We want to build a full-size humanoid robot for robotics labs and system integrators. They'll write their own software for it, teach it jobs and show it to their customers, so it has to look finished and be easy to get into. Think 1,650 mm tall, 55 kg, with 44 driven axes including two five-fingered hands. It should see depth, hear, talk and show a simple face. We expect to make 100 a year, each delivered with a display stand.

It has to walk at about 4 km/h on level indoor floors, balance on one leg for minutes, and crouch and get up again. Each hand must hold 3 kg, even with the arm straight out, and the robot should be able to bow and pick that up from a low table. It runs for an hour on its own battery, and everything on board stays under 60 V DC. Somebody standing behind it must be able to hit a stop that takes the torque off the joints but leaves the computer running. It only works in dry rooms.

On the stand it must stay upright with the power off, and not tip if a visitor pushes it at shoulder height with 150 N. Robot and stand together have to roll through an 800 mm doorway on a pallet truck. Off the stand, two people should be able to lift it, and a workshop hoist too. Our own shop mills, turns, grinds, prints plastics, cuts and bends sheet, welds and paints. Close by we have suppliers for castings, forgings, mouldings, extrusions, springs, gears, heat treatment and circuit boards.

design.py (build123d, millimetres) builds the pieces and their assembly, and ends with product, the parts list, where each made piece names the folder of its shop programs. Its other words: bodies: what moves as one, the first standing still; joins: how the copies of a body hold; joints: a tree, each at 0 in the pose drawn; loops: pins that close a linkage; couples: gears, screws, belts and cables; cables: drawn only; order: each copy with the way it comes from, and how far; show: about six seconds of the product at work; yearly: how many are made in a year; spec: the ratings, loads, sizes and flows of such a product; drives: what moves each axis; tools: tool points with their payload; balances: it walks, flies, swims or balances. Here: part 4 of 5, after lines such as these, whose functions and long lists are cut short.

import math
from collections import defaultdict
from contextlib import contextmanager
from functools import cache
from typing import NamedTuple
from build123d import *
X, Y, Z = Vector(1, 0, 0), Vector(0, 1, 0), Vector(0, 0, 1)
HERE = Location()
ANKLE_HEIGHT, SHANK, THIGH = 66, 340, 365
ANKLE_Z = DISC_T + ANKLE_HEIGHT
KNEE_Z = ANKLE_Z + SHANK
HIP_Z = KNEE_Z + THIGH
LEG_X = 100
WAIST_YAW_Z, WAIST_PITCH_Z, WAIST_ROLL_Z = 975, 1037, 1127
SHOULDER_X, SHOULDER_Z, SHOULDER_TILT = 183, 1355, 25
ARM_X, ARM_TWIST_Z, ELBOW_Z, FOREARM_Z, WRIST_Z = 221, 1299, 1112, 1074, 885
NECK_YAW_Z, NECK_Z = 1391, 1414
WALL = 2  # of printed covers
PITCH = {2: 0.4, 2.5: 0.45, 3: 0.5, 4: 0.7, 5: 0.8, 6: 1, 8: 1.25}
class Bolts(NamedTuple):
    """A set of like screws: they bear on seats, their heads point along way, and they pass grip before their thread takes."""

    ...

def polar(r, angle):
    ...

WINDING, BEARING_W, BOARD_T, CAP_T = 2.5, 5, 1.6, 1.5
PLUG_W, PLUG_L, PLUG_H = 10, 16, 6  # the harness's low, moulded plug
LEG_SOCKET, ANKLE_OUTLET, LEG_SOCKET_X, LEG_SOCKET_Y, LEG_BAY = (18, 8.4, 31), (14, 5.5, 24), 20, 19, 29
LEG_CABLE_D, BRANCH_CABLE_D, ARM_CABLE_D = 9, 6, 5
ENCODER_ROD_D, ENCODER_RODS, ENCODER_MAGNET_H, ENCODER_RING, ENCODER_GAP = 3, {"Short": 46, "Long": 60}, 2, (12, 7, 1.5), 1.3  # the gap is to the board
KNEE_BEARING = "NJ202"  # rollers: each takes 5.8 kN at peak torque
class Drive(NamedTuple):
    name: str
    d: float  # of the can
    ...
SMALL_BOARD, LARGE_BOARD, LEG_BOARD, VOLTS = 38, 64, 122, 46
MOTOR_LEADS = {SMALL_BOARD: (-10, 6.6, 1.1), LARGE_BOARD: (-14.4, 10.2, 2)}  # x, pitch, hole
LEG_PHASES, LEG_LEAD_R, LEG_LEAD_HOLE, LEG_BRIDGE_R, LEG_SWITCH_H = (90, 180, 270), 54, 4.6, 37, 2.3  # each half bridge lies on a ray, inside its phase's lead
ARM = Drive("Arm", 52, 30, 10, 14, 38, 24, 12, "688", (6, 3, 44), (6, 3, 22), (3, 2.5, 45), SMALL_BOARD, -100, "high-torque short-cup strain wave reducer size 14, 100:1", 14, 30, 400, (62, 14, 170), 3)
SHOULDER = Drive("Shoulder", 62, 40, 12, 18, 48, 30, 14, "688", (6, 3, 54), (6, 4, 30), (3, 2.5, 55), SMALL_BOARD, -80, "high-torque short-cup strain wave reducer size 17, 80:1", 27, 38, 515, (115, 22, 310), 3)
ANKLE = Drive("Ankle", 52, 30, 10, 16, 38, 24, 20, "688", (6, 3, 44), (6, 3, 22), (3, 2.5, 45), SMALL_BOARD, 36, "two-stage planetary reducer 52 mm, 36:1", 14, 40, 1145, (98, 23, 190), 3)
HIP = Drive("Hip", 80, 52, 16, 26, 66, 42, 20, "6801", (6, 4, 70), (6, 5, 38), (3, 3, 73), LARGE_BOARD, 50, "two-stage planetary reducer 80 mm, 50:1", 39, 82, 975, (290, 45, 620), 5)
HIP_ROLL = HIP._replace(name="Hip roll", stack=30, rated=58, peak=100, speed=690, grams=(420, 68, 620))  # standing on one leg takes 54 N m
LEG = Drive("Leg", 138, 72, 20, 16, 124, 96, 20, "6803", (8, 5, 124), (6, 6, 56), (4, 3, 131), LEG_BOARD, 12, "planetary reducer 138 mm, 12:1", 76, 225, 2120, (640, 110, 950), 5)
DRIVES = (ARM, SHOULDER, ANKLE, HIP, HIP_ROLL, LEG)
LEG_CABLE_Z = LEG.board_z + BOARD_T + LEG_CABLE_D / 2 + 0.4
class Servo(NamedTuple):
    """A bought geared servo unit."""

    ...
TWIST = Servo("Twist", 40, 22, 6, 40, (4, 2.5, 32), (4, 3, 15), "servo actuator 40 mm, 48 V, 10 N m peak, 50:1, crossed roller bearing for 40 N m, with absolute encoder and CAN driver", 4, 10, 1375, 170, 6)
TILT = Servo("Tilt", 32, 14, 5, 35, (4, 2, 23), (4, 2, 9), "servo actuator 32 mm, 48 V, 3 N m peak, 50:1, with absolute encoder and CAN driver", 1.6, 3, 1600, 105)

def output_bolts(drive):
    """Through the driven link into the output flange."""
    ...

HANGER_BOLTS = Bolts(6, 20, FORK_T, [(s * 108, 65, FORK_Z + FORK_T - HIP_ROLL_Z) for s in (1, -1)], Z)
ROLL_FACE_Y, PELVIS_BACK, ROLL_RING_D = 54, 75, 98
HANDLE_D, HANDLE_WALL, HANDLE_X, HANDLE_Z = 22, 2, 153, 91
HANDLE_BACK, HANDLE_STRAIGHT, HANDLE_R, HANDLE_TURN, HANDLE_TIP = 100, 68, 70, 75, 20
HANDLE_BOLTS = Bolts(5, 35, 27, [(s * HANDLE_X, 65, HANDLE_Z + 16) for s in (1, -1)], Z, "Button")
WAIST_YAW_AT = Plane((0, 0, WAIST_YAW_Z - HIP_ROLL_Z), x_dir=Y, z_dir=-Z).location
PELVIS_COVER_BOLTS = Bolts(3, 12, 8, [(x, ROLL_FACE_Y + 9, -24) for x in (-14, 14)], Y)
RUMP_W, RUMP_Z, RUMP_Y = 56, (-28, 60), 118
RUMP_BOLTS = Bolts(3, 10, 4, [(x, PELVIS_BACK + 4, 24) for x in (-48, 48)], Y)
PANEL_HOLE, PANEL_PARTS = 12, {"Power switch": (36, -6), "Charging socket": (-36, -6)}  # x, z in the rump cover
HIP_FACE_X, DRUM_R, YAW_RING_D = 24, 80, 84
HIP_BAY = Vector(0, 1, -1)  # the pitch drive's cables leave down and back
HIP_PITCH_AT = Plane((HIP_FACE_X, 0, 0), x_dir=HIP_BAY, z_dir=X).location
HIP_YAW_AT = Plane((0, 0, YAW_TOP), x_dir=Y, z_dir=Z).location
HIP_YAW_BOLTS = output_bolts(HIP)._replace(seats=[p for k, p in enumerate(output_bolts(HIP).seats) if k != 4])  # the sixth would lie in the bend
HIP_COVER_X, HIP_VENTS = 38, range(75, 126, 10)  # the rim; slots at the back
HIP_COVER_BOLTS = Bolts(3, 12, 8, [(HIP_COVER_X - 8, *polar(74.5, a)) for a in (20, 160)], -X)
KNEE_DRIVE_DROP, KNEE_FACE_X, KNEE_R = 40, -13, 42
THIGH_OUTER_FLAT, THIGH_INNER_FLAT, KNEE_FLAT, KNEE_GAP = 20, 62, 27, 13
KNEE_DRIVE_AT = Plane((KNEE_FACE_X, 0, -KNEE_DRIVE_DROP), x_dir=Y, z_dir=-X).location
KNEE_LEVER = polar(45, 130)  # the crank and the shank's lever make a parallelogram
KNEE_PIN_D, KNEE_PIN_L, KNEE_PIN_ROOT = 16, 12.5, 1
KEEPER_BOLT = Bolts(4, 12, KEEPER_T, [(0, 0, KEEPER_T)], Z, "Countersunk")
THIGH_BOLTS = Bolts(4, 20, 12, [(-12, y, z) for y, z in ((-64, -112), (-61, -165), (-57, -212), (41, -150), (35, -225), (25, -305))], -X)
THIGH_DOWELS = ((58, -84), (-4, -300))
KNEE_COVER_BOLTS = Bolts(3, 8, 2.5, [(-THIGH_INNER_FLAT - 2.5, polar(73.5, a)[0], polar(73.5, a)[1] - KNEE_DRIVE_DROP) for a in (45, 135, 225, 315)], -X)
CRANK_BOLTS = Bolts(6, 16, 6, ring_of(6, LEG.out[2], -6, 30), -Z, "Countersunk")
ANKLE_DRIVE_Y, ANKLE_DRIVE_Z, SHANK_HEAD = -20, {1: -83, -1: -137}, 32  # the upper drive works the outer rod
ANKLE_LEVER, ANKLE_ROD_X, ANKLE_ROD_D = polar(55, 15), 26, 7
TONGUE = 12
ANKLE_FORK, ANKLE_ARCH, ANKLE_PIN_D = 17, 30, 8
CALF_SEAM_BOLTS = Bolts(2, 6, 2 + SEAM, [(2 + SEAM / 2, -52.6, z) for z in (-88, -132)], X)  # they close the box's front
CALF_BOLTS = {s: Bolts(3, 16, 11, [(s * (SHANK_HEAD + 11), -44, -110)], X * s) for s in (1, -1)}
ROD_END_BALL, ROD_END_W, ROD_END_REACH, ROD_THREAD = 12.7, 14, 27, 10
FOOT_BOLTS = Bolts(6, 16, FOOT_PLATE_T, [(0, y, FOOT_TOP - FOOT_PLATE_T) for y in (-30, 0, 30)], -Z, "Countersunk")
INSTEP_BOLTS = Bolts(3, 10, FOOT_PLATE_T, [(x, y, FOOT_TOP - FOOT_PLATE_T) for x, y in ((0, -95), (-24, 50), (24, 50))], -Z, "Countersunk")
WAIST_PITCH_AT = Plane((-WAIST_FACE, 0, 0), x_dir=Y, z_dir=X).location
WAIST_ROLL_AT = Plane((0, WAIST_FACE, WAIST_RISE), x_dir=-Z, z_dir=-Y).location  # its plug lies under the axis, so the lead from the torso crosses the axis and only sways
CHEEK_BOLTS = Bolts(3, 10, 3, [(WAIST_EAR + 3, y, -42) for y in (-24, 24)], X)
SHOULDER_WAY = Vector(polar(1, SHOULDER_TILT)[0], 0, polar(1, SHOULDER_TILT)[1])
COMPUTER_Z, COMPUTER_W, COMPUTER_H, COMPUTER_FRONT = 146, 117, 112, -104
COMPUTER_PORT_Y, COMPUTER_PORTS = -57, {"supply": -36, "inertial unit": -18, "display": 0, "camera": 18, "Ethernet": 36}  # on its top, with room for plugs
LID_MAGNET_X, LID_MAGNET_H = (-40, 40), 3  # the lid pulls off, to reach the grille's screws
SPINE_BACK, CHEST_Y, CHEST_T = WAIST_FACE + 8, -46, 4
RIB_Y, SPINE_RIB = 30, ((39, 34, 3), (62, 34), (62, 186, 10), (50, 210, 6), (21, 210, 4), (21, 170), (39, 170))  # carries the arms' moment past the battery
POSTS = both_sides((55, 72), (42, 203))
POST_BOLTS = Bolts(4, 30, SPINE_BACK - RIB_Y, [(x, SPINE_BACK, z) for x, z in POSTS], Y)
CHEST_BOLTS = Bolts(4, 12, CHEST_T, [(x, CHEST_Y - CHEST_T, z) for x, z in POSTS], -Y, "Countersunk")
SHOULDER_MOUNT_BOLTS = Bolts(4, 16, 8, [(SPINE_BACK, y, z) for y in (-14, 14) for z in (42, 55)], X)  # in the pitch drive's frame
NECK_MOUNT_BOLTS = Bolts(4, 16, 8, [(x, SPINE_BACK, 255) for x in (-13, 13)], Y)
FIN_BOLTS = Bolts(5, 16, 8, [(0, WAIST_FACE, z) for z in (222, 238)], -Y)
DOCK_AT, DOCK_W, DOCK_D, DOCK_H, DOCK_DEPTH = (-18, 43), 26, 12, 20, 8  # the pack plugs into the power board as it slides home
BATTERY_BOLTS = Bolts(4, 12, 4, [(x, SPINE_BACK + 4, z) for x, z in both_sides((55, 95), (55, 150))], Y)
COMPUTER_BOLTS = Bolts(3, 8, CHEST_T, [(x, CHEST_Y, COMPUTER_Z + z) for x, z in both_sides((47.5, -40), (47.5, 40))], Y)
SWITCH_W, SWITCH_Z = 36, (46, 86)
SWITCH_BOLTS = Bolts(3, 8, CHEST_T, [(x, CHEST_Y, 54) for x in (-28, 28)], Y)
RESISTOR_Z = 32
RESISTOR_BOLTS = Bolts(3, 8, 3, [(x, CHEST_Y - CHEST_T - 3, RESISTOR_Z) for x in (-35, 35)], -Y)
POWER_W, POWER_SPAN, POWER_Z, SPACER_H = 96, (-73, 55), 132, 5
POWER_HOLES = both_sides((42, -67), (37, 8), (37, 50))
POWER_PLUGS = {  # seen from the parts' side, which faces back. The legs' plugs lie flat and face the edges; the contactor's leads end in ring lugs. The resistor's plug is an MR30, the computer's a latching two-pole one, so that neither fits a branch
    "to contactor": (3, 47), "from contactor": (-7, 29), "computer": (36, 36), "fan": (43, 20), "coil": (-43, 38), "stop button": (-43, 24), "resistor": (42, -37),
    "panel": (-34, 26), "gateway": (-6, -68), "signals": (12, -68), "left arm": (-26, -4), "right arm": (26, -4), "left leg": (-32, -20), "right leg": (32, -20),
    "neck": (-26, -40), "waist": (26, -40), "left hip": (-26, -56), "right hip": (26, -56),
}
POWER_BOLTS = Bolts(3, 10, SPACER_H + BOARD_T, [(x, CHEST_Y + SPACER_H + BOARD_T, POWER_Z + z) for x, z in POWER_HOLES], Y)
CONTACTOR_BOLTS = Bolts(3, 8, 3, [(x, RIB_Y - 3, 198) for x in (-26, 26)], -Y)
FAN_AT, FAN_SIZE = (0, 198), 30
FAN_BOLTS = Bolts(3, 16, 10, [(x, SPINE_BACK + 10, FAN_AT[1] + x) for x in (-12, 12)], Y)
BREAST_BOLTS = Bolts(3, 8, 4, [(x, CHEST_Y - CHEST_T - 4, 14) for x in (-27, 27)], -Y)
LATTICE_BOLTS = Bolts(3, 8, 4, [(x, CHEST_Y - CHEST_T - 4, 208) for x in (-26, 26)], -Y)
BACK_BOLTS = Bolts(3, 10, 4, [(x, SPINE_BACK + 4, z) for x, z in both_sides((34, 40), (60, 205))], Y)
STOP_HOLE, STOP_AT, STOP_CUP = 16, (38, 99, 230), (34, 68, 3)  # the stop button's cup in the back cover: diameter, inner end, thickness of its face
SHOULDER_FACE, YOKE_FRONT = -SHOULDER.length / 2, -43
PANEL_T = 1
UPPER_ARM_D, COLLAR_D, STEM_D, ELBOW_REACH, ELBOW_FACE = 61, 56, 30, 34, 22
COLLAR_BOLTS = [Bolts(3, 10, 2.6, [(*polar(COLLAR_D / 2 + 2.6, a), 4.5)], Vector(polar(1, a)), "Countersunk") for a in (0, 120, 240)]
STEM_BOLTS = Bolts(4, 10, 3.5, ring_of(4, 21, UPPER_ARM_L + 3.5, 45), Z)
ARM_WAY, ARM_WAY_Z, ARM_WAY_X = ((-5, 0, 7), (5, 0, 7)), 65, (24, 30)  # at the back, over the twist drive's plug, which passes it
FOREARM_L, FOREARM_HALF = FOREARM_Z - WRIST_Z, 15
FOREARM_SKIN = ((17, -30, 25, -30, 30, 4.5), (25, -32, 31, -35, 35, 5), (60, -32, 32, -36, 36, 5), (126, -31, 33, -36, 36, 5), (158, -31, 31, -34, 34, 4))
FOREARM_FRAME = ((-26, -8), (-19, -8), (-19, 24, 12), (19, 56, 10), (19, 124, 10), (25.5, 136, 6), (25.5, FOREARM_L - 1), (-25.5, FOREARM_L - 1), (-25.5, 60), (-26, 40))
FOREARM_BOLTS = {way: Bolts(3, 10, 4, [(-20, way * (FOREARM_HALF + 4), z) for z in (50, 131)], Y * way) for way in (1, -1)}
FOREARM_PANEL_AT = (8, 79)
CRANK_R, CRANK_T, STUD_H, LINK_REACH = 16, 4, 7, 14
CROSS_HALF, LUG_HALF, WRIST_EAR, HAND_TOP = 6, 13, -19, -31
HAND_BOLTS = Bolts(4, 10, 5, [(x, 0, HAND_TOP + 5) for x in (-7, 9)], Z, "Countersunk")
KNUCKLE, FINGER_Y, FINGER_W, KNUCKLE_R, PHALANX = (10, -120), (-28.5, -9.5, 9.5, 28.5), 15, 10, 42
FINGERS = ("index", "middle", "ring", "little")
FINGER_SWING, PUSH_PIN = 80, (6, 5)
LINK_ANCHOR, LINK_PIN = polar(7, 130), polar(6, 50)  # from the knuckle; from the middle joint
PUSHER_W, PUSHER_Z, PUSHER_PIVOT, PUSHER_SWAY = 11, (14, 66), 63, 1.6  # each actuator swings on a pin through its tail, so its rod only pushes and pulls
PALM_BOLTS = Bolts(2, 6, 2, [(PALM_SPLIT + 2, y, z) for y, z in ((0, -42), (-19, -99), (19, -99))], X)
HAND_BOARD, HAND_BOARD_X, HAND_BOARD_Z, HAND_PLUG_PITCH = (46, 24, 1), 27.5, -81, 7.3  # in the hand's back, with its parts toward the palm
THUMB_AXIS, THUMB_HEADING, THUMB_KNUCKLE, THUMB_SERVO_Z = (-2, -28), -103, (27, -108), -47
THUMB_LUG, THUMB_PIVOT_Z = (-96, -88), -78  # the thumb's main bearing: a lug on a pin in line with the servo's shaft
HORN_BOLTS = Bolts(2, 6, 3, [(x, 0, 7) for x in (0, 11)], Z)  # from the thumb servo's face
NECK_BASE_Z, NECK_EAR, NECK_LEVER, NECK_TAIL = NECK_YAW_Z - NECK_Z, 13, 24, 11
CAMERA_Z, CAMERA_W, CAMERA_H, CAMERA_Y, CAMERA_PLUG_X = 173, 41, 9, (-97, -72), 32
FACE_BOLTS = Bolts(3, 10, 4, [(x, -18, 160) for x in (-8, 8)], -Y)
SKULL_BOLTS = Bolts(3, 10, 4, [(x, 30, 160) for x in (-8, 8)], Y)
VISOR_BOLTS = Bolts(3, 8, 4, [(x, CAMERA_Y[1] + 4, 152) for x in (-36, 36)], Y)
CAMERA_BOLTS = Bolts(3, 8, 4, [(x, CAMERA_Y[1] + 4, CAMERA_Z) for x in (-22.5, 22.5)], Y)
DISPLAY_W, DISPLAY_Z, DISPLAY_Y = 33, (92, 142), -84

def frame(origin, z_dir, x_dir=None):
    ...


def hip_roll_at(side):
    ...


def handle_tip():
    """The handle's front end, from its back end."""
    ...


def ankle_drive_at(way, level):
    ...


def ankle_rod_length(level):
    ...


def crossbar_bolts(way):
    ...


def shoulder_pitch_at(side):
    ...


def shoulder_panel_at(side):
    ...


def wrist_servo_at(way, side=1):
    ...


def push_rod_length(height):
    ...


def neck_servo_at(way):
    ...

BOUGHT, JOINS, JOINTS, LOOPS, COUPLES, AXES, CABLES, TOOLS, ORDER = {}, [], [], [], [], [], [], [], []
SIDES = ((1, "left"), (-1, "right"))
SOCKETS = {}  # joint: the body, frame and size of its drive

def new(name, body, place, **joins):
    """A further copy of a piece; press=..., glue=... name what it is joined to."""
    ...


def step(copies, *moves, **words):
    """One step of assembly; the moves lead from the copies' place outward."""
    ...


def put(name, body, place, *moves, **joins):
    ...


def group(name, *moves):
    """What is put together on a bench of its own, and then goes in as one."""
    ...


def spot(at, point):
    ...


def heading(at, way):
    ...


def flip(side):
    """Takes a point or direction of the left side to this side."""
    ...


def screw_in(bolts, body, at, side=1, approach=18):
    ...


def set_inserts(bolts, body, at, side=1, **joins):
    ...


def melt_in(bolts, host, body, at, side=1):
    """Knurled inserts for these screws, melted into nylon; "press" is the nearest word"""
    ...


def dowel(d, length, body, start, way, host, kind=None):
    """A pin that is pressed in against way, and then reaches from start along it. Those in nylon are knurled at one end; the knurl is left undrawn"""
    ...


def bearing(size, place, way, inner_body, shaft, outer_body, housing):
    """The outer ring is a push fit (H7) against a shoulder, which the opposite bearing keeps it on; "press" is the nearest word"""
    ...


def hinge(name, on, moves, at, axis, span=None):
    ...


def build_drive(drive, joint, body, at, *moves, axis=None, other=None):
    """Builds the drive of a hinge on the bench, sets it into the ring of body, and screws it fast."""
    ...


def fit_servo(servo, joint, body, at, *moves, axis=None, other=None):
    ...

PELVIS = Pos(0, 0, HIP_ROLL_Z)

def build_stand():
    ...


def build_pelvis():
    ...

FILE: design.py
def close_pelvis():
    with group("pelvis cover", Y * -140):
        melt_in(PELVIS_COVER_BOLTS, put("Pelvis cover", "pelvis", PELVIS), "pelvis", PELVIS)
    screw_in(PELVIS_COVER_BOLTS, "pelvis", PELVIS)
    with group("rump cover", Y * 40):
        put("Rump cover", "pelvis", PELVIS)
        for name, (x, z) in PANEL_PARTS.items():
            put(name, "pelvis", PELVIS * frame((x, RUMP_Y, z), Y), Y * 30)
            put("Panel nut", "pelvis", PELVIS * frame((x, RUMP_Y - WALL - 1, z), Y), Y * -60)
    screw_in(RUMP_BOLTS, "pelvis", PELVIS)


def fit_handles():
    for side, hand in SIDES:
        at = PELVIS * frame((side * HANDLE_X, HANDLE_BACK, HANDLE_Z), Z * side, X * side)
        handle = put("Handle", "pelvis", at, Y * -200)
        for end in (at * frame((0, 0, 0), Y), at * handle_tip()):
            put("Handle plug", "pelvis", end, heading(end, Z) * 15, Z * 60, glue=handle)
    screw_in(HANDLE_BOLTS, "pelvis", PELVIS)


def build_foot(foot, ankle):
    bracket = put("Foot bracket", foot, ankle)
    put("Ankle crossbar", foot, ankle * frame((0, *ANKLE_LEVER), X), X * 40, press=bracket)
    with group(f"{foot} cover", Z * -50):
        melt_in(INSTEP_BOLTS, put("Foot cover", foot, ankle), foot, ankle)
    plate = put("Foot plate", foot, ankle, Z * -20)
    screw_in(FOOT_BOLTS, foot, ankle)
    screw_in(INSTEP_BOLTS, foot, ankle)
    put("Foot sole", foot, ankle * Pos(0, 0, -ANKLE_HEIGHT), Z * -20, glue=plate)
    return bracket


def build_shank(side, hand):
    """The shank with its two ankle drives, their rods, the cross and the foot."""
    body, cross_body, foot = f"{hand} shank", f"{hand} ankle cross", f"{hand} foot"
    knee, ankle = Pos(side * LEG_X, 0, KNEE_Z), Pos(side * LEG_X, 0, ANKLE_Z)
    pitch, roll = f"{hand} ankle pitch", f"{hand} ankle roll"
    hinge(pitch, body, cross_body, ankle.position, X, (-60, 30))
    hinge(roll, cross_body, foot, ankle.position, Y * -side, (-25, 25))
    shank = put(f"{hand.title()} shank", body, knee)
    for way in (X, -X):
        put("Ankle bush", body, ankle * frame(way * ANKLE_FORK, way), way * -12, Z * -40, press=shank)
    with group(foot, Z * -60):
        bracket = build_foot(foot, ankle)
        for way in (Y, -Y):
            put("Ankle bush", foot, ankle * frame(way * ANKLE_FORK, way), way * -12, Z * 50, press=bracket)
        cross = put("Ankle cross", cross_body, ankle, Z * 50)
        for way in (Y, -Y):
            dowel(ANKLE_PIN_D, 20, cross_body, spot(ankle, way * 6), way, cross)
    for way in (X, -X):
        dowel(ANKLE_PIN_D, 20, cross_body, spot(ankle, way * 6), way, cross)
    for level, name, axis, other in ((-1, "inner", roll, (pitch, 1, 1)), (1, "outer", pitch, (roll, 2, 1))):
        way, crank, rod = side * level, f"{hand} {name} ankle crank", f"{hand} {name} ankle rod"
        at = knee * ankle_drive_at(way, level)
        low = spot(ankle, (way * ANKLE_ROD_X, *ANKLE_LEVER))
        high = low + Vector(0, ANKLE_DRIVE_Y, SHANK + ANKLE_DRIVE_Z[level])
        down = (low - high).normalized()
        hinge(crank, body, crank, at.position, X)
        JOINTS.append({"name": rod, "type": "ball", "on": crank, "moves": rod, "at": high, "axis": down})
        LOOPS.append({"type": "ball", "between": [rod, foot], "at": low, "axis": X})
        build_drive(ANKLE, crank, body, at, axis=axis, other=other)
        put("Left ankle crank" if way > 0 else "Right ankle crank", crank, at, X * way * 20)
        screw_in(output_bolts(ANKLE), crank, at)
        with group(rod, Y * 80):
            put("Long ankle rod" if level > 0 else "Short ankle rod", rod, frame((high + low - down * ankle_rod_length(level)) / 2, down))
            for end, toward, carrier in ((high, down, crank), (low, -down, foot)):
                put("Lock nut", rod, frame(end + toward * ROD_END_REACH, toward), toward * -20)
                step([new("Rod end eye", rod, frame(end, X, toward)), new("Rod end ball", carrier, frame(end, X, toward))], toward * -20)
        screw_in(Bolts(5, 20, ROD_END_W, [high - X * (way * ROD_END_W / 2)], X * -way), crank, HERE)
        screw_in(crossbar_bolts(way), foot, ankle * frame((0, *ANKLE_LEVER), X))
    with group(f"{hand} calf cover", X * -60):
        melt_in(CALF_SEAM_BOLTS, put("Right calf cover", body, knee), body, knee)
    put("Left calf cover", body, knee, X * 60)
    for bolts in (*CALF_BOLTS.values(), CALF_SEAM_BOLTS):
        screw_in(bolts, body, knee)
    return shank


def build_hip(side, hand):
    """From the roll drive to the thigh's outer half. The yaw bracket is screwed on while nothing hangs under its screws."""
    m, hip = flip(side), Pos(side * LEG_X, 0, HIP_Z)
    roll_body, yaw_body, thigh = (f"{hand} {n}" for n in ("hip roll bracket", "hip yaw bracket", "thigh"))
    out = m(X)
    roll_at, yaw_at, pitch_at = PELVIS * hip_roll_at(side), hip * HIP_YAW_AT, hip * frame(m(HIP_PITCH_AT.position), out, HIP_BAY)
    hinge(f"{hand} hip roll", "pelvis", roll_body, roll_at.position, Y * -side, (-5, 45))
    hinge(f"{hand} hip yaw", roll_body, yaw_body, yaw_at.position, Z * side, (-40, 40))  # past -20 the hanging hand must move aside first, as for any hip roll outward
    hinge(f"{hand} hip pitch", yaw_body, thigh, pitch_at.position, X, (-100, 40))
    build_drive(HIP_ROLL, f"{hand} hip roll", "pelvis", roll_at)
    put("Hip roll bracket", roll_body, yaw_at, Y * -3, out * 120)
    screw_in(output_bolts(HIP), roll_body, roll_at)
    build_drive(HIP, f"{hand} hip yaw", roll_body, yaw_at)
    put("Hip yaw bracket", yaw_body, hip * frame((0, 0, 0), Z, out), Z * -60)
    screw_in(HIP_YAW_BOLTS, yaw_body, hip * frame((0, 0, 0), Z, out) * HIP_YAW_AT)
    build_drive(LEG, f"{hand} hip pitch", yaw_body, pitch_at)
    with group(f"{hand} hip cover", out * 70):
        cover = put("Hip cover" if side > 0 else "Mirrored hip cover", yaw_body, hip * frame(out * HIP_COVER_X, out, Z * -side))
        melt_in(HIP_COVER_BOLTS, cover, yaw_body, hip, side)
    screw_in(HIP_COVER_BOLTS, yaw_body, hip, side)
    outer = put(f"{hand.title()} outer thigh", thigh, hip, out * -70)
    screw_in(output_bolts(LEG), thigh, pitch_at)
    for y, z in THIGH_DOWELS:
        dowel(4, 12, thigh, spot(hip, m(6, y, z)), -out, outer)


def build_knee(side, hand):
    """The linkage is joined in the open, on the thigh's inner half, which then goes on to two dowels and one bearing."""
    m, hip, knee = flip(side), Pos(side * LEG_X, 0, HIP_Z), Pos(side * LEG_X, 0, KNEE_Z)
    thigh, shank, crank, link = (f"{hand} {n}" for n in ("thigh", "shank", "knee crank", "knee link"))
    out, outer = m(X), f"{hand.title()} outer thigh-1"
    knee_at, low_pin = hip * frame(m(KNEE_DRIVE_AT.position), -out, Y), spot(knee, (0, *KNEE_LEVER))
    high_pin = low_pin + Z * (THIGH - KNEE_DRIVE_DROP)
    pin_root = frame(high_pin + out * (KNEE_FACE_X + CRANK_BOLTS.grip), out)
    hinge(f"{hand} knee", thigh, shank, knee.position, X, (-5, 110))
    hinge(crank, thigh, crank, knee_at.position, X)
    hinge(link, shank, link, low_pin, X)
    LOOPS.append({"between": [link, crank], "at": high_pin, "axis": X})
    with group(f"{hand} lower leg", out * -26, Y * -260):
        inner = put(f"{hand.title()} inner thigh", thigh, hip)
        build_drive(LEG, crank, thigh, knee_at, axis=f"{hand} knee")
        put(f"{hand.title()} knee crank", crank, knee_at, out * 30)
        screw_in(CRANK_BOLTS, crank, knee_at)
        put("Knee drive cover", thigh, hip * frame(m(-THIGH_INNER_FLAT, 0, -KNEE_DRIVE_DROP), -out, Y), out * -30)
        screw_in(KNEE_COVER_BOLTS, thigh, hip, side)
        put("Link thrust washer", crank, pin_root, out * 20)
        with group(shank, out * 130):
            bone = build_shank(side, hand)
            axle = put("Knee axle", shank, knee * frame((0, 0, 0), X), X * 80, press=bone)
            for way, half in ((out, outer), (-out, inner)):
                bearing(KNEE_BEARING, knee * frame(way * KNEE_GAP, way), way, shank, axle, thigh, half)
            with group(link, Z * 40):
                bar = put("Knee link", link, frame(low_pin, X, Y))
                step([new("Link bush", link, frame(p, X), press=bar) for p in (low_pin, high_pin)], X * 20)
            dowel(KNEE_PIN_D, 2 * TONGUE, shank, low_pin - X * TONGUE, X, bone, "Hardened")
        put("Link keeper", crank, pin_root * Pos(0, 0, KNEE_PIN_L), out * 20)
        screw_in(KEEPER_BOLT, crank, pin_root * Pos(0, 0, KNEE_PIN_L))
    screw_in(THIGH_BOLTS, thigh, hip, side, approach=52)
    for way, half in ((out, outer), (-out, inner)):
        put("Knee cap", thigh, knee * frame(way * KNEE_FLAT, way), way * 20, glue=half)


WAIST, TORSO = Pos(0, 0, WAIST_PITCH_Z), Pos(0, 0, WAIST_ROLL_Z)
POWER_AT = TORSO * frame((0, CHEST_Y + SPACER_H, POWER_Z), Y, -X)


def build_waist():
    hinge("waist pitch", "waist yoke", "waist link", (WAIST * WAIST_PITCH_AT).position, X, (-30, 70))
    hinge("waist roll", "waist link", "torso", (WAIST * WAIST_ROLL_AT).position, -Y, (-40, 40))
    put("Waist yoke", "waist yoke", WAIST, Z * 40)
    screw_in(output_bolts(HIP), "waist yoke", PELVIS * WAIST_YAW_AT)
    with group("waist link", X * 2.2, Z * 100):
        put("Waist link", "waist link", WAIST)
        build_drive(HIP, "waist pitch", "waist link", WAIST * WAIST_PITCH_AT)
        build_drive(HIP, "waist roll", "waist link", WAIST * WAIST_ROLL_AT)
    screw_in(output_bolts(HIP), "waist yoke", WAIST * WAIST_PITCH_AT)
    for side in (1, -1):
        put("Waist cheek", "waist yoke", WAIST * frame((0, 0, 0), Z, X * side), X * side * 56, Z * 100)
        screw_in(CHEEK_BOLTS, "waist yoke", WAIST, side)


def build_torso():
    with group("torso frame", Y * 4, Z * 200):
        put("Spine plate", "torso", TORSO)
        for name, bolts, way in (("Hoist fin", FIN_BOLTS, Y), ("Fan", FAN_BOLTS, Y), ("Contactor", CONTACTOR_BOLTS, -Y)):
            put(name, "torso", TORSO, way * 40)
            screw_in(bolts, "torso", TORSO)
        for side, hand in SIDES:
            at, joint = TORSO * shoulder_pitch_at(side), f"{hand} shoulder pitch"
            hinge(joint, "torso", f"{hand} shoulder bracket", at.position, flip(side)(SHOULDER_WAY) * side, (-160, 110))  # past -145 the arm must roll out to clear the head
            with group(f"{hand} shoulder mount", Y * -60):
                put("Shoulder mount", "torso", at)
                build_drive(SHOULDER, joint, "torso", at)
            screw_in(SHOULDER_MOUNT_BOLTS, "torso", at)
        hinge("neck yaw", "torso", "neck base", (0, 0, NECK_YAW_Z), Z, (-155, 155))
        with group("neck mount", Y * -60):
            put("Neck mount", "torso", TORSO)
            fit_servo(TWIST, "neck yaw", "torso", frame((0, 0, NECK_YAW_Z), -Z, Y))
        screw_in(NECK_MOUNT_BOLTS, "torso", TORSO)
        with group("chest plate", Y * -120):
            put("Chest plate", "torso", TORSO)
            step([new("Torso post", "torso", TORSO * frame((x, CHEST_Y, z), Y)) for x, z in POSTS], Y * 20)
            screw_in(CHEST_BOLTS, "torso", TORSO)
            for name, bolts in (("Computer", COMPUTER_BOLTS), ("Network switch", SWITCH_BOLTS), ("Brake resistor", RESISTOR_BOLTS)):
                put(name, "torso", TORSO, Y * -40)
                screw_in(bolts, "torso", TORSO)
            step([new("Board spacer", "torso", TORSO * frame((x, CHEST_Y, POWER_Z + z), Y)) for x, z in POWER_HOLES], Y * 20)
            with group("power board", Y * 20):
                board = put("Power board", "torso", POWER_AT)
                put("Battery dock", "torso", POWER_AT * Pos(*DOCK_AT, BOARD_T), Y * 10, solder=board)
            screw_in(POWER_BOLTS, "torso", TORSO)
        screw_in(POST_BOLTS, "torso", TORSO)
    screw_in(output_bolts(HIP), "torso", WAIST * WAIST_ROLL_AT)
    with group("chest cover", Y * -140):
        cover = put("Chest cover", "torso", TORSO)
        lattice = put("Chest lattice", "torso", TORSO, Y * -60, glue=cover)
        put("Chest bib", "torso", TORSO, Vector(0, -40, 20), glue=lattice)
    screw_in(BREAST_BOLTS, "torso", TORSO)
    screw_in(LATTICE_BOLTS, "torso", TORSO)
    front = TORSO * Pos(0, COMPUTER_FRONT, COMPUTER_Z)
    keepers = [put("Lid magnet", "torso", front * frame((x, 0, 0), -Y), Y * -10, glue="Computer-1") for x in LID_MAGNET_X]
    with group("computer lid", Y * -30):
        lid = put("Computer lid", "torso", front)
        for x, keeper in zip(LID_MAGNET_X, keepers):
            put("Lid magnet", "torso", front * frame((x, -LID_MAGNET_H, 0), -Y), Y * 20, glue=lid, magnet=keeper)


def close_back():
    put("Battery", "torso", TORSO, Y * 150)
    screw_in(BATTERY_BOLTS, "torso", TORSO)
    seat = TORSO * frame(STOP_AT, Y)
    with group("back cover", Y * 150):
        put("Back cover", "torso", TORSO)
        put("Stop button", "torso", seat, Y * 40)
        put("Stop button nut", "torso", seat * Pos(0, 0, -STOP_CUP[2]), Y * -60)
    screw_in(BACK_BOLTS, "torso", TORSO)


def tilt_servo(name, body, at, axis, other):
    crank, out = f"{name} crank", heading(at, -Z)
    hinge(crank, body, crank, at.position, out)
    fit_servo(TILT, crank, body, at, axis=axis, other=other)
    put("Servo crank", crank, at, out * 20)
    screw_in(output_bolts(TILT), crank, at)


def tilt_rod(name, far_body, far_seat, piece):
    """A rod with two ball links, from a tilt servo's crank to far_body."""
    crank, rod = f"{name} crank", f"{name} rod"
    at = SOCKETS[crank][1]
    out, seat = heading(at, -Z), spot(at, (CRANK_R, 0, -CRANK_T))
    near, far = seat + out * STUD_H, far_seat + out * STUD_H
    along, length = (far - near).normalized(), push_rod_length(round(near.Z - far.Z))
    JOINTS.append({"name": rod, "type": "ball", "on": crank, "moves": rod, "at": near, "axis": along})
    LOOPS.append({"type": "ball", "between": [rod, far_body], "at": far, "axis": out})
    with group(rod, out * 20):
        put(piece, rod, frame((near + far - along * length) / 2, along))
        for ball, foot, toward, carrier in ((near, seat, along, crank), (far, far_seat, -along, far_body)):
            eye = frame(ball, out - along * out.dot(along), toward)
            step([new("Ball link eye", rod, eye), new("Ball link stud", carrier, frame(foot, out))], toward * -15)


def knuckle_drive(name, holder, moves, at, piece, swing):
    """A knuckle with its linear actuator, which is pinned at both ends."""
    across, pusher, case, rod = heading(at, Y), at * Pos(PUSH_PIN[0], 0, 0), f"{name} actuator", f"{name} push rod"
    pin = spot(at, (PUSH_PIN[0], 0, PUSH_PIN[1]))
    hinge(name, holder, moves, at.position, across, (0, swing))
    hinge(case, holder, case, spot(pusher, Z * PUSHER_PIVOT), across)
    JOINTS.append({"name": rod, "type": "slide", "on": case, "moves": rod, "at": spot(pusher, Z * 30), "axis": -Z, "range": (0, 2 * PUSH_PIN[1])})
    LOOPS.append({"between": [moves, rod], "at": pin, "axis": across})
    finger = put(piece, moves, at)
    unit = [new("Finger actuator case", case, pusher), new("Finger actuator rod", rod, pusher)]
    step(unit, Z * 20)
    dowel(2, 10, rod, pin - across * 5, across, unit[1])
    AXES.append({"joint": name, "by": unit, "rated": 0.5, "peak": 0.8, "speed": 170})
    return finger


def build_hand(side, hand, wrist):
    m, body, turned_round = flip(side), f"{hand} hand", wrist * frame((0, 0, 0), Z, X * side)
    palm = put(f"{hand.title()} palm", body, wrist)
    melt_in(HAND_BOLTS, palm, body, wrist, side)
    melt_in(PALM_BOLTS, palm, body, wrist, side)
    for finger, y in zip(FINGERS, FINGER_Y):
        name = f"{hand} {finger} finger"
        root, tip, link = f"{name} root", f"{name} tip", f"{name} link"
        at = wrist * frame(m(KNUCKLE[0], y, KNUCKLE[1]), Z, m(X))
        across, middle = heading(at, Y), at * Pos(0, 0, -PHALANX)
        anchor, pin = spot(at, (LINK_ANCHOR[0], 0, LINK_ANCHOR[1])), spot(middle, (LINK_PIN[0], 0, LINK_PIN[1]))
        with group(name, m(X) * 40):
            bone = knuckle_drive(name, body, root, at, "Finger root", FINGER_SWING)
            with group(tip, m(-30, 0, -30)):
                end = put("Short finger tip" if finger == "little" else "Long finger tip", tip, middle)
                put("Finger link", link, frame(anchor, across, pin - anchor), Z * 20)
                dowel(2, 6, tip, pin - across * 3, across, end, "Knurled")
            dowel(2, 14, root, middle.position - across * 7, across, bone, "Knurled")
        hinge(tip, root, tip, middle.position, across)
        hinge(link, tip, link, pin, across)
        LOOPS.append({"between": [link, body], "at": anchor, "axis": across})
    dowel(3, 80, body, spot(wrist, m(KNUCKLE[0], -40, KNUCKLE[1])), Y, palm, "Knurled")
    dowel(2, 80, body, Vector(anchor.X, -40, anchor.Z), Y, palm, "Knurled")
    dowel(2, 80, body, spot(wrist, m(KNUCKLE[0] + PUSH_PIN[0], -40, KNUCKLE[1] + PUSHER_PIVOT)), Y, palm, "Knurled")
    with group(f"{hand} hand back", m(X) * 20):
        back = put("Hand back", body, turned_round)
        put("Hand board", body, turned_round * frame((HAND_BOARD_X, 0, HAND_BOARD_Z), -X, -Y), m(X) * -10, glue=back)
    screw_in(PALM_BOLTS, body, wrist, side)

    swing, base_body = f"{hand} thumb swing", f"{hand} thumb base"
    thumb = wrist * frame(m(*THUMB_AXIS, 0), Z, m(*polar(1, THUMB_HEADING), 0))
    servo, knuckle = thumb * Pos(0, 0, THUMB_SERVO_Z), thumb * Pos(THUMB_KNUCKLE[0], 0, THUMB_KNUCKLE[1])
    hinge(swing, body, base_body, servo.position, Z * -side, (0, 70))
    unit = [new("Thumb servo case", body, servo, glue=palm), new("Thumb servo shaft", base_body, servo)]
    step(unit, Z * 50)
    AXES.append({"joint": swing, "by": unit, "rated": 0.3, "peak": 0.6, "speed": 120})
    with group(base_body, heading(thumb, X) * 40):
        base = put("Thumb base", base_body, thumb)
        with group(f"{hand} thumb tip", Z * -80):
            knuckle_drive(f"{hand} thumb bend", base_body, f"{hand} thumb tip", knuckle, "Thumb tip", 55)  # the range when swung across; unswung, it pinches on the palm's side at 15
        dowel(3, 20, base_body, spot(knuckle, Y * -10), heading(knuckle, Y), base, "Knurled")
        dowel(2, 20, base_body, spot(knuckle, (PUSH_PIN[0], -10, PUSHER_PIVOT)), heading(knuckle, Y), base, "Knurled")
    dowel(3, 30, body, spot(thumb, Z * THUMB_PIVOT_Z), -Z, palm, "Knurled")
    screw_in(HORN_BOLTS, base_body, servo)
    yoke = put("Hand yoke", body, turned_round, Z * 30)
    screw_in(HAND_BOLTS, body, wrist, side)
    return yoke


def build_forearm(side, hand):
    m, wrist = flip(side), Pos(side * ARM_X, 0, WRIST_Z)
    body, cross_body, hand_body, pitch, roll = (f"{hand} {n}" for n in ("forearm", "wrist cross", "hand", "wrist pitch", "wrist roll"))
    out, turned_round = m(X), wrist * frame((0, 0, 0), Z, m(X))
    hinge(pitch, body, cross_body, spot(wrist, out * WRIST_EAR), X, (-35, 35))
    hinge(roll, cross_body, hand_body, wrist.position, Y * -side, (-50, 55))
    bone = put("Forearm frame", body, turned_round)
    put("Wrist bush", body, wrist * frame(out * WRIST_EAR, -out), out * 20, press=bone)
    (x0, z0, _), (x1, z1, _) = FOREARM_FRAME[2:4]
    slope = turned_round * frame(((x0 + x1) / 2, 0, (z0 + z1) / 2), (z1 - z0, 0, x0 - x1), Y)
    put("Hand converter", body, slope, heading(slope, Z) * 30, glue=bone)
    fit_servo(TWIST, f"{hand} forearm twist", body, wrist * frame((0, 0, FOREARM_L), -Z, Y), Z * -9, Y * -60)
    with group(hand_body, out * 3, Z * -40):
        yoke = build_hand(side, hand, wrist)
        cross = put("Wrist cross", cross_body, turned_round, Z * 30)
        dowel(4, 2 * LUG_HALF, hand_body, spot(wrist, Y * -LUG_HALF), Y, yoke)
    put("Wrist axle", cross_body, wrist * frame(out * (WRIST_EAR - 7.05), out), out * -30, press=cross)
    for way, name, axis, other in ((1, "rear", pitch, (roll, 2, CRANK_R / (LUG_HALF + STUD_H))), (-1, "front", roll, (pitch, 2, 1))):
        tilt_servo(f"{hand} {name} wrist", body, wrist * wrist_servo_at(way, side), axis, other)
    for way, name in ((1, "rear"), (-1, "front")):
        tilt_rod(f"{hand} {name} wrist", hand_body, spot(wrist, m(CRANK_R, way * LUG_HALF, 0)), "Long wrist rod" if way == side else "Short wrist rod")
    for way in (1, -1):
        shell = put("Forearm shell" if way != side else "Mirrored forearm shell", body, wrist * frame((0, 0, 0), Z, X * -way), Y * way * 50)
        screw_in(FOREARM_BOLTS[way], body, wrist, side)
        hatch = m(FOREARM_PANEL_AT[0], way * (FOREARM_SKIN[2][4] - PANEL_T), FOREARM_PANEL_AT[1])
        put("Forearm panel", body, wrist * frame(hatch, Y * way, -Z), Y * way * 10, glue=shell)
    TOOLS.append({"on": f"{hand.title()} palm-1", "at": spot(wrist, m(-11, 0, -85)), "payload_kg": 3})


def build_arm(side, hand):
    m, shoulder = flip(side), Pos(side * SHOULDER_X, 0, SHOULDER_Z)
    bracket, yoke, upper, elbow = (f"{hand} {n}" for n in ("shoulder bracket", "shoulder yoke", "upper arm", "elbow bracket"))
    roll_at, twist_at = shoulder * frame((0, SHOULDER_FACE, 0), Y, m(-SHOULDER_WAY)), frame(m(ARM_X, 0, ARM_TWIST_Z), -Z, Y)
    elbow_at, forearm_at = frame(m(ARM_X + ELBOW_FACE, 0, ELBOW_Z), m(-X), Z), frame(m(ARM_X, 0, FOREARM_Z), -Z, Y)
    hinge(f"{hand} shoulder roll", bracket, yoke, roll_at.position, Y * -side, (-33, 187))  # the controller's range: lifted straight sideways, the arm meets the chest's wing at 157
    hinge(f"{hand} arm twist", yoke, upper, twist_at.position, Z * side, (-170, 170))
    hinge(f"{hand} elbow", upper, elbow, elbow_at.position, X, (-130, 130))
    hinge(f"{hand} forearm twist", elbow, f"{hand} forearm", forearm_at.position, Z * side, (-170, 170))
    put("Shoulder bracket", bracket, roll_at, m(SHOULDER_WAY) * 60)
    screw_in(output_bolts(SHOULDER), bracket, TORSO * shoulder_pitch_at(side))
    build_drive(SHOULDER, f"{hand} shoulder roll", bracket, roll_at)
    with group(f"{hand} arm", Y * -4, m(100, 0, -40)):
        arm_yoke = put(f"{hand.title()} shoulder yoke", yoke, shoulder)
        with group(upper, Z * -30):
            bone = put("Upper arm", upper, twist_at)
            put("Arm cable sleeve", upper, twist_at * Pos(0, 0, ARM_WAY_Z), Y * 30, glue=bone)
            with group(f"{hand} arm collar", Z * 80):
                put("Arm collar", upper, twist_at)
                build_drive(ARM, f"{hand} arm twist", upper, twist_at)
            for bolts in COLLAR_BOLTS:
                screw_in(bolts, upper, twist_at)
            put("Elbow holder", upper, elbow_at, Z * -30)
            screw_in(STEM_BOLTS, upper, twist_at)
            build_drive(ARM, f"{hand} elbow", upper, elbow_at)
        screw_in(output_bolts(ARM), yoke, twist_at)
        with group(f"{hand} forearm", m(X) * 60):
            build_forearm(side, hand)
            angle = put("Elbow bracket", elbow, elbow_at, Z * 30)
            screw_in(output_bolts(TWIST), elbow, forearm_at)
        screw_in(output_bolts(ARM), elbow, elbow_at)
        put("Elbow panel", elbow, elbow_at * frame((0, 0, PANEL_T - 9), -Z, -X), m(X) * 10, glue=angle)
    screw_in(output_bolts(SHOULDER), yoke, roll_at)
    put("Shoulder panel", yoke, shoulder * shoulder_panel_at(side), Y * -10, glue=arm_yoke)


def build_head():
    neck = Pos(0, 0, NECK_Z)
    hinge("neck pitch", "neck base", "neck cross", neck.position, X, (-30, 20))
    hinge("neck roll", "neck cross", "head", neck.position, -Y, (-20, 20))
    base = put("Neck base", "neck base", neck, Z * 50)
    screw_in(output_bolts(TWIST), "neck base", frame((0, 0, NECK_YAW_Z), -Z, Y))
    with group("neck post", Z * 40):
        post = put("Neck post", "head", neck)
        put("Neck cross", "neck cross", neck, Z * -30)
        dowel(4, 2 * LUG_HALF, "head", spot(neck, Y * -LUG_HALF), Y, post)
    for way, name, axis, other in ((1, "left", "neck pitch", ("neck roll", 2, CRANK_R / NECK_LEVER)), (-1, "right", "neck roll", ("neck pitch", 2, CRANK_R / (NECK_TAIL + STUD_H)))):
        dowel(4, 18, "neck base", spot(neck, X * way * 4), X * way, base)
        tilt_servo(f"{name} neck", "head", neck * neck_servo_at(way), axis, other)
    for way, name in SIDES:
        tilt_rod(f"{name} neck", "neck base", spot(neck, (way * NECK_TAIL, NECK_LEVER, 0)), "Long neck rod" if way > 0 else "Short neck rod")
    with group("face", Y * -60):
        carrier = put("Face carrier", "head", neck)
        put("Face display", "head", neck, Y * -20, glue=carrier)
        put("Depth camera", "head", neck, Y * -20)
        screw_in(CAMERA_BOLTS, "head", neck)
    screw_in(FACE_BOLTS, "head", neck)
    with group("visor", Y * -100):
        visor = put("Visor", "head", neck)
        set_inserts(VISOR_BOLTS, "head", neck, glue=visor)  # epoxy: cured resin doesn't melt
        put("Jaw frame", "head", neck, Vector(0, -80, -20), glue=visor)
    screw_in(VISOR_BOLTS, "head", neck)
    with group("skull", Y * 120):
        skull = put("Skull", "head", neck)
        put("Nape cover", "head", neck, Z * -20, glue=skull)
    screw_in(SKULL_BOLTS, "head", neck)


# ======== Cables. The loops at shoulders, elbows, wrists and hips hang outside
# Each limb's harness is made beforehand with its plugs, and laid into open notches and windows that pass them. The ties at the ends of each free loop are left undrawn


def plug(joint, outgoing=False):
    """Where a cable meets a drive's plug, or one of a servo's two sockets."""
    body, at, unit = SOCKETS[joint]
    beside = 3.5 if outgoing else -3.5
    return [body, spot(at, (-6, beside, unit.length - 1) if isinstance(unit, Servo) else (unit.socket_x, beside, unit.length + PLUG_H / 2))]


def bay(joint, y):
    """From a leg drive's plug out through the comb and the dome."""
    body, at, _ = SOCKETS[joint]
    return [[body, spot(at, (x, y, LEG_CABLE_Z))] for x in (LEG_SOCKET_X + (LEG_SOCKET if y else ANKLE_OUTLET)[2], LEG.d / 2, DRUM_R)]


def over(body, *points, side=1, turn=False):
    """Points of the left side; on the right they are mirrored, or turned round."""
    return [[body, flip(side)(x, y * side if turn else y, z)] for x, y, z in points]


def outlet(name):
    """A plug on the power board; the legs' face its edges, and the others have right-angle hoods."""
    x, y = POWER_PLUGS[name]
    return ["torso", spot(POWER_AT, (math.copysign(POWER_W / 2, x), y, 6) if "leg" in name else (x, y, 8))]


def port(name):
    """Up from the computer, through its plug."""
    return [["torso", spot(TORSO, (COMPUTER_PORTS[name], COMPUTER_PORT_Y, COMPUTER_Z + COMPUTER_H / 2 + z))] for z in (-4, 12)]


def cable(d, *through):
    """One sheath with all its cores: supply and return, and the CAN pair, USB or servo bus where there is one."""
    CABLES.append({"d": d, "finish": "black rubber", "through": through})

def wire_motors():
    """Each stator's phases and thermistor, through the bearing plate to the driver: laid flat side by side, but in a leg drive singly, 10 mm2 each."""
    for body, at, drive in SOCKETS.values():
        if drive is LEG:
            for angle in LEG_PHASES:
                cable(5.5, *([body, spot(at, (*polar(LEG_LEAD_R, angle), z))] for z in (LEG.stack_to + WINDING - 0.5, LEG.board_z)))
        elif isinstance(drive, Drive):
            x, pitch, _ = MOTOR_LEADS[drive.board]
            way = ((drive.lead_x, 0, drive.stack_to + WINDING - 0.5), (drive.lead_x + 1, 0, drive.back + 3), (x - 1, -pitch / 2, drive.back + 3.7), (x, -pitch / 2, drive.board_z))
            cable(1.5 if drive.board == SMALL_BOARD else 2.5, *([body, spot(at, p)] for p in way))  # 0.75 and 2.5 mm2


def wire_chest():
    on = lambda *points: over("torso", *points)
    front, left, right = (spot(TORSO, p) for p in ((0, RIB_Y - 36, 198), (SWITCH_W - 4, COMPUTER_PORT_Y, SWITCH_Z[1] - 11), (4 - SWITCH_W, COMPUTER_PORT_Y, SWITCH_Z[1] - 11)))
    cable(7, outlet("to contactor"), *on((-6, -23, 1318), front - X * 10))  # single cores of 10 mm2
    cable(7, outlet("from contactor"), *on((-1, -21, 1306), front + X * 6))
    cable(2, outlet("coil"), *on((38, -22, 1308), (24, -16, 1322), front + X * 16))
    cable(3, outlet("stop button"), *on((50, -24, 1290), (55, -18, 1325), (52, -5, 1350), (50, 30, 1368), (47, 55, 1367), spot(TORSO, (STOP_AT[0], STOP_AT[1] - 24, STOP_AT[2]))))  # over the spine plate's shoulder
    cable(2, outlet("fan"), *on((-41, -22, 1292), (-31, -10, 1310), (-24, 15, 1312), (-11, 35, 1310), (-6, 41, 1317), spot(TORSO, (-5, SPINE_BACK, FAN_AT[1] - 5))))
    cable(3.5, outlet("computer"), *on((-35, -24, 1310), (-33, -29, 1347), (-35, -44, 1354)), *port("supply")[::-1])
    cable(4, outlet("resistor"), *on((-43, -24, 1210), (-46, -25, 1179), (-53, -45, 1164), (-48, -53, 1164), spot(TORSO, (-31, CHEST_Y - CHEST_T - 6, RESISTOR_Z + 7))))
    cable(4, *port("Ethernet"), *on((47, -57, 1349), (67, -57, 1336), (64, -57, 1270), (66, -57, 1218), (52, -57, 1202), left))
    cable(5, outlet("gateway"), *on((-8, -29, 1189), (-32, -32, 1180), (-54, -41, 1176), (-59, -53, 1183), (-49, -61, 1196), right - Z * 2))  # the eight CAN pairs
    cable(3, outlet("signals"), *on((-26, -29, 1194), (-48, -32, 1208), (-65, -42, 1210), (-62, -56, 1208), (-48, -59, 1206), right + Z * 3))


def wire_waist():
    """The leads to the pelvis hang in a free loop behind the waist, which a full bow takes up."""
    on = lambda *points: over("torso", *points)
    cable(BRANCH_CABLE_D, outlet("waist"), *on((-10, -25, 1213), (7, -25, 1199), (15, -31, 1180), (14, -38, 1158)), *over("waist link", (4, -38, 1128)), plug("waist roll"))
    cable(BRANCH_CABLE_D, plug("waist roll", True), *over("waist link", (23, -36, 1091), (37, -15, 1078), (38, 14, 1056)), plug("waist pitch", True))
    cable(BRANCH_CABLE_D, plug("waist pitch"), *over("waist link", (38, 50, 1038), (46, 92, 1072)),
          *over("pelvis", (48, 149, 1085), (44, 166, 1042), (39, 139, 1007), (41, 125, 990), (26, 128, 931), (11, 120, 884), (1, 88, 878), (0, 58, 889), (0, 42, 893)), plug("waist yaw"))
    cable(3, *port("inertial unit"), *on((-18, -44, 1353), (-18, -24, 1335), (-14, -13, 1280), (-3, -13, 1225), (0, -14, 1188), (0, 10, 1176), (0, 46, 1173), (0, 100, 1173), (-1, 180, 1168), (-3, 234, 1100)),
          *over("pelvis", (-7, 216, 1016), (-13, 145, 1002), (-19, 121, 979), (-10, 120, 957), (-6, 112, 947), (-7, 95, 938), spot(PELVIS, (0, PELVIS_BACK, 14))))
    fork = over("pelvis", (22, 97, 935))
    cable(5, outlet("panel"), *on((24, -21, 1275), (-4, -19, 1235), (-8, -16, 1206), (-6, -10, 1185), (-6, 10, 1176), (-6, 46, 1173), (-6, 100, 1173), (0, 184, 1174), (14, 240, 1100)),
          *over("pelvis", (21, 216, 1016), (26, 150, 1005), (30, 123, 984), (25, 121, 961)), *fork)
    for x, z in PANEL_PARTS.values():
        cable(3, *fork, *over("pelvis", spot(PELVIS, (x * 0.8, RUMP_Y - 34, z + 8)), spot(PELVIS, (x, RUMP_Y - 27, z)), spot(PELVIS, (x, RUMP_Y - 16, z))))


def wire_head():
    """Three free loops behind the neck wind on to it as the head turns."""
    on, head, neck = lambda *points: over("torso", *points), lambda *points: over("head", *points), Pos(0, 0, NECK_Z)
    cable(4, outlet("neck"), *on((29, -22, 1232), (43, -15, 1275), (34, -15, 1325), (18, -12, 1343)), plug("neck yaw", True))
    cable(4, plug("neck yaw"), *on((-13, -6, 1347), (-31, 6, 1353), (-27, 31, 1387), (-13, 39, 1403), (-14, 52, 1420), (-24, 84, 1423)),
          *head((-26, 93, 1446), (-20, 68, 1460), (-9, 37, 1468), (-9, 33, 1496), (-24, 28, 1532), (-28, 12, 1544)), plug("left neck crank"))
    cable(4, plug("left neck crank", True), *head((-24, -9, 1537), (-17, -25, 1526), (17, -26, 1521), (26, -10, 1508)), plug("right neck crank"))
    cable(3, *port("camera"), *on((22, -44, 1356), (28, -6, 1364), (25, 30, 1388), (13, 39, 1403), (14, 52, 1420), (24, 84, 1424)),
          *head((26, 94, 1446), (20, 68, 1460), (9, 37, 1468), (8, 33, 1496), (18, 33, 1552), (27, 5, 1580), (32, -46, 1587), spot(neck, (CAMERA_PLUG_X, CAMERA_Y[1], CAMERA_Z))))
    cable(3, *port("display"), *on((8, -44, 1359), (24, -6, 1370), (23, 22, 1391), (9, 38, 1403), (10, 52, 1422), (19, 84, 1426)),
          *head((21, 94, 1447), (15, 68, 1461), (4, 37, 1468), (3, 33, 1496), (13, 33, 1547), (21, 12, 1566), (19, -30, 1558), (12, -62, 1538), spot(neck, (10, DISPLAY_Y, 121))))


def wire_leg(side, hand):
    on = lambda body, *points: over(body if body in ("torso", "pelvis") else f"{hand} {body}", *points, side=side)
    into, out_of = lambda joint: plug(f"{hand} {joint}", side < 0), lambda joint: plug(f"{hand} {joint}", side > 0)
    hip, knee, upper = f"{hand} hip pitch", f"{hand} knee crank", side * LEG_SOCKET_Y
    cable(BRANCH_CABLE_D, outlet(f"{hand} hip"), *on("torso", (22, -20, 1192), (14, 4, 1177), (12, 46, 1173), (12, 100, 1173), (22, 182, 1168), (36, 234, 1098)),
          *on("pelvis", (46, 216, 1016), (52, 146, 1009), (53, 122, 981), (54, 141, 940)), into("hip roll"))
    cable(BRANCH_CABLE_D, out_of("hip roll"), *on("pelvis", (72, 145, 940), (67, 122, 962), (60, 80, 961), (60, 56, 961)), *on("hip roll bracket", (66, 28, 963), (84, 20, 963)), into("hip yaw"))
    cable(LEG_CABLE_D, outlet(f"{hand} leg"), *on("torso", (67, -26, 1229), (72, -10, 1197), (50, 2, 1178), (27, 22, 1173), (21, 50, 1173), (21, 100, 1173), (33, 182, 1168), (50, 232, 1098)),
          *on("pelvis", (60, 212, 1014), (67, 142, 1009), (73, 114, 983), (107, 106, 963), (153, 125, 935)), *on("hip roll bracket", (166, 150, 850)),
          *on("hip yaw bracket", (183, 160, 750), (185, 136, 708), (179, 88, 715)), *bay(hip, upper)[::-1])
    cable(LEG_CABLE_D, *bay(hip, -upper), *on("hip yaw bracket", (175, 69, 688)), *on("thigh", (149, 109, 632), (90, 138, 642), (36, 130, 695), (19, 99, 714)), *bay(knee, upper)[::-1])
    cable(BRANCH_CABLE_D, *bay(knee, 0), *on("thigh", (18, 88, 736), (46, 120, 692), (72, 62, 630), (82, 50, 520), (80, 52, 450)), *on("shank", (76, 62, 395), (64, 36, 352), (63, 10, 335)), into("outer ankle crank"))
    cable(BRANCH_CABLE_D, out_of("outer ankle crank"), *on("shank", (63, 16, 328), (67, 44, 325), (100, 64, 302),  # over the inner crank's swing, behind both rods and under the outer crank's
                                                          (135, 48, 277), (138, 16, 272)), into("inner ankle crank"))


def wire_arm(side, hand):
    on = lambda body, *points, turn=False: over(body if body == "torso" else f"{hand} {body}", *points, side=side, turn=turn)
    into, out_of = lambda joint: plug(f"{hand} {joint}", side < 0), lambda joint: plug(f"{hand} {joint}", side > 0)
    window = lambda y: on("upper arm", *((ARM_X + y, x, ARM_TWIST_Z - ARM_WAY_Z) for x in ARM_WAY_X))
    cable(ARM_CABLE_D, outlet(f"{hand} arm"), *on("torso", (40, -22, 1258), (64, -8, 1284)), into("shoulder pitch"))
    cable(ARM_CABLE_D, out_of("shoulder pitch"), *on("torso", (81, 23, 1282), (94, 30, 1272), (112, 44, 1284), (119, 42, 1311), (132, 50, 1321), (146, 75, 1308)),  # a free loop behind the shoulder winds on to the bracket
          *on("shoulder bracket", (152, 108, 1308), (164, 108, 1342), (157, 71, 1347), (161, 43, 1342)), into("shoulder roll"))
    cable(ARM_CABLE_D, out_of("shoulder roll"), *on("shoulder yoke", (180, 46, 1319), (140, 47, 1274), (153, 46, 1249), (171, 46, 1251), (194, 53, 1267)), *on("upper arm", (213, 58, 1258), (217, 44, 1236)),
          *window(ARM_WAY[0][0])[::-1], into("arm twist"))
    cable(ARM_CABLE_D, out_of("arm twist"), *window(ARM_WAY[1][0]), *on("upper arm", (227, 47, 1222), (218, 37, 1192), (197, 13, 1168), (183, 8, 1142)), into("elbow"))
    cable(ARM_CABLE_D, out_of("elbow"), *on("upper arm", (169, -5, 1139), (140, 9, 1138)), *on("forearm", (135, 43, 1107), (153, 43, 1063), (174, 17, 1036), (188, 19, 1029), (212, 10, 1027)), into("forearm twist"))
    upper, lower = (f"{hand} {name} wrist crank" for name in ("rear", "front")[::side])  # in the forearm the cable is flat
    cable(2.5, out_of("forearm twist"), *on("forearm", (224, -13, 1027), (218, -25, 1019), turn=True), plug(upper))
    cable(2.5, plug(upper, True), *on("forearm", (205, -22, 994), (194, -15, 988), (194, 0, 978), (194, 15, 968), (205, 22, 962), turn=True), plug(lower))
    cable(2.5, plug(lower, True), *on("forearm", (214, 26, 942), (222, 21, 925), (224, 12.7, 921), turn=True))  # to the hand's converter; the CAN pair runs on past it
    cable(3, *on("forearm", (219, 12.7, 917), (215, 20, 913), (205, 22, 902), (184, 24, 872), turn=True), *on("hand", (205, 34, 859), (232, 52, 859), (239, 50, 840), (239, 30.5, 836), turn=True))
    board = lambda y, z: (ARM_X + HAND_BOARD_X - 2, y, WRIST_Z + HAND_BOARD_Z + z)
    socket = lambda k: board(HAND_PLUG_PITCH * k, HAND_BOARD[1] / 2 - 1)
    cable(1.2, *on("hand", (239, 30.5, 836), (242, 11, 836), (244, 3, 825), (244, -7, 815), (245, -18, 808), board(-16, -4), turn=True))  # its cores, flat
    for k, y in enumerate(FINGER_Y):
        cable(1.2, *on("hand", (237, y, 831), (239, 0.8 * y, 835), (243.2, 0.6 * y, 834), (243.5, 0.5 * y, 829), (244.5, 0.45 * y, 822), socket(k - 1.5)))
    cable(1.2, *on("hand", socket(-2.5), (244, -18, 828), (241, -24, 838), (238, -31, 837), (233, -43, 837), (225, -41, 839), (222, -32.5, 837)))  # thumb servo
    cable(1.2, *on("hand", socket(2.5), (241, 18, 837), (239, 11, 837), (237, -19, 836), (242, -37, 837), (240, -51, 845)), *on("thumb base", (228, -60, 865), (213, -60, 861), (211.5, -60, 843)))


build_pelvis()
build_hip(1, "left")
build_hip(-1, "right")
build_knee(1, "left")
build_knee(-1, "right")
close_pelvis()
build_waist()
build_torso()
build_arm(1, "left")
build_arm(-1, "right")
build_head()
close_back()
fit_handles()
wire_motors()
wire_chest()
wire_waist()
wire_head()
for limb in SIDES:
    wire_leg(*limb)
    wire_arm(*limb)
with group("stand", Y * 400):
    build_stand()
screw_in(HANGER_BOLTS, "pelvis", PELVIS)



def knee_up(hand, angle):
    return {f"{hand} hip pitch": -angle, f"{hand} knee": 1.6 * angle, f"{hand} ankle pitch": -0.6 * angle}


def leg_aside(hand, angle):
    return {f"{hand} hip roll": angle, f"{hand} hip yaw": angle, f"{hand} ankle roll": -angle}


def arm_out(hand, share):
    angles = {"shoulder pitch": -55, "arm twist": 10, "elbow": -70, "forearm twist": 30, "wrist pitch": -15, "wrist roll": -15}
    return {f"{hand} {joint}": angle * share for joint, angle in angles.items()}


def grip(hand, share):
    return {f"{hand} {finger} finger": 45 * share for finger in FINGERS} | {f"{hand} thumb swing": 18 * share, f"{hand} thumb bend": 5 * share}


def stride(hand, share):
    return knee_up(hand, 45 * share) | leg_aside(hand, 10 * share)


SHOW = [
    {"move": stride("left", 1) | {"left shoulder roll": 22, "right shoulder roll": 22}, "seconds": 1},
    {"move": stride("left", 0) | stride("right", 1), "seconds": 1},
    {"move": stride("right", 0), "seconds": 1},
    {"move": arm_out("left", 0.7) | arm_out("right", 1), "seconds": 1},
    {"move": {"waist yaw": 14, "waist pitch": 12, "waist roll": -5, "neck yaw": -30, "neck pitch": 12, "neck roll": 5}, "seconds": 1},
    {"move": grip("right", 1), "seconds": 0.6},
]

# ======== Materials and finishes

ALLOY, STRONG, STEEL, PRINT = "aluminium 6061-T6", "aluminium 7075-T6", "alloy steel 42CrMo4", "PA12"
SILVER, GREY, DARK, BLACK, PURPLE, BRIGHT = "#9ea6b6 paint", "#6b6d78 paint", "#26272e paint", "#0b0b10 paint", "#5d3a9b paint", "aluminium"


def made(material, finish, **more):
    return {"material": material, "finish": finish, **more}


def bought(name, finish, grams, material="plastic", **more):
    return {"bought": name, "finish": finish, "grams": grams, "material": material, **more}


def rod_threads(d, length, reach):
    return [{"male": True, "d": d, "pitch": PITCH[d], "from": [0, 0, a], "to": [0, 0, b]} for a, b in ((reach - 2, 0), (length + 2 - reach, length))]


PIECES = {
    **{f"{d.name} drive housing": made(ALLOY, DARK) for d in DRIVES},
    **{f"{d.name} drive shaft": made(STRONG, BRIGHT) if d in (HIP, HIP_ROLL, LEG) else made("steel C45", "blackened steel") for d in DRIVES},
    **{f"{d.tail.name} drive bearing plate": made(ALLOY, DARK) for d in DRIVES},
    **{f"{d.tail.name} drive cap": made(ALLOY, DARK if d.tail is ARM else BRIGHT) for d in DRIVES},
    "Small driver board": made("FR4", "green plastic"),
    "Large driver board": made("FR4", "green plastic"),
    "Leg driver board": made("FR4", "green plastic"),
    "Small thermal pad": bought("self-adhesive silicone thermal pad 11 x 18 x 5, 6 W/m K", "grey rubber", 2, "silicone"),
    "Leg thermal pad": bought("self-adhesive silicone thermal pad 20 x 28 x 2.5, 6 W/m K", "grey rubber", 4, "silicone"),
    "Large thermal pad": bought("self-adhesive silicone thermal pad 20 x 28 x 5, 6 W/m K", "grey rubber", 7, "silicone"),
    "Encoder magnet": {"bought": f"MAGNET {ENCODER_ROD_D}x{ENCODER_MAGNET_H}"},
    "Encoder ring": bought("multipole encoder magnet ring 12 x 7 x 1.5", "black plastic", 0.7),
    **{f"{size} encoder rod": made("brass C360", "brass") for size in ENCODER_RODS},
    "Drive socket": bought("keyed socket XT30 (2+2), power and CAN, 30 A peak", "yellow plastic", 2),
    "Drive plug": bought("keyed right-angle plug XT30 (2+2), power and CAN, 30 A peak", "black plastic", 3),
    "Leg drive socket": bought("keyed right-angle socket and plug of XT60 size, power and CAN, 30 A rated, 60 A peak", "yellow plastic", 9),
    "Ankle outlet": bought("keyed right-angle socket and plug XT30PW (2+2), power and CAN, 30 A peak", "yellow plastic", 4),
    "Cable comb": made("rubber EPDM", "black rubber"),
    "Stand disc": made("structural steel S355", SILVER),
    "Middle runner": made("mild steel S235", SILVER),
    "Outer runner": made("mild steel S235", SILVER),
    "Stand flange": made("mild steel S235", SILVER),
    "Stand pole": made("mild steel S235", SILVER),
    "Stand fork": made("structural steel S355", SILVER),
    "Handle rest": made(ALLOY, SILVER),
    "Pelvis plate": made(STRONG, DARK),
    "Pelvis bracket": made(STRONG, DARK),
    "Pelvis cover": made(PRINT, SILVER),
    "Rump cover": made(PRINT, SILVER),
    "Stop button": bought("emergency stop button 16 mm, two NC contacts, 60 V 3 A, with plug-in terminals", "red plastic", 30, threads=[{"male": True, "d": STOP_HOLE, "pitch": 1, "from": [0, 0, 0], "to": [0, 0, -28]}]),
    "Stop button nut": bought("panel nut M16x1", "black plastic", 2, threads=[{"male": False, "d": STOP_HOLE, "pitch": 1, "from": [0, 0, 0], "to": [0, 0, -4]}]),
    "Power switch": bought("latching push button 12 mm, 60 V 1 A", "steel", 9, "steel", threads=[{"male": True, "d": PANEL_HOLE, "pitch": 1, "from": [0, 0, 0], "to": [0, 0, -12]}]),
    "Charging socket": bought("keyed panel socket GX12, two poles, 5 A", "nickel", 8, "zinc", threads=[{"male": True, "d": PANEL_HOLE, "pitch": 1, "from": [0, 0, 0], "to": [0, 0, -12]}]),
    "Panel nut": bought("panel nut M12x1", "nickel", 2, "brass", threads=[{"male": False, "d": PANEL_HOLE, "pitch": 1, "from": [0, 0, 0], "to": [0, 0, -3]}]),
    "Hip cable sleeve": bought("slit rubber sleeve grommet 10 x 7.5 x 20", "black rubber", 0.9, "rubber"),
    "Inertial unit": bought("IMU, nine axes, USB, 5 V 0.3 W", "black paint", 25, "aluminium"),
    "Handle": made("aluminium 6061-T4", PURPLE),
    "Handle plug": made(PRINT, PURPLE),
    "Hip roll bracket": made(STRONG, BRIGHT),
    "Hip yaw bracket": made(STRONG, SILVER),
    "Hip cover": made(PRINT, SILVER),
    "Mirrored hip cover": made(PRINT, SILVER),
    "Left outer thigh": made(ALLOY, SILVER),
    "Left inner thigh": made(ALLOY, SILVER),
    "Right outer thigh": made(ALLOY, SILVER),
    "Right inner thigh": made(ALLOY, SILVER),
    "Knee drive cover": made(PRINT, SILVER),
    "Knee cap": made(PRINT, SILVER),
    "Left knee crank": made(STEEL, "blackened steel"),
    "Right knee crank": made(STEEL, "blackened steel"),
    "Knee link": made(STEEL, "nickel"),
    "Link bush": bought("plain bearing bush 16x18x10, PTFE-lined", "bronze", 4, "bronze"),
    "Link thrust washer": bought("thrust washer 18x26x1.5, PTFE-lined", "bronze", 3, "bronze"),
    "Link keeper": made("phosphor bronze", "bronze"),
    "Knee axle": made(STEEL, "blackened steel"),
    "Left shank": made(STRONG, SILVER),
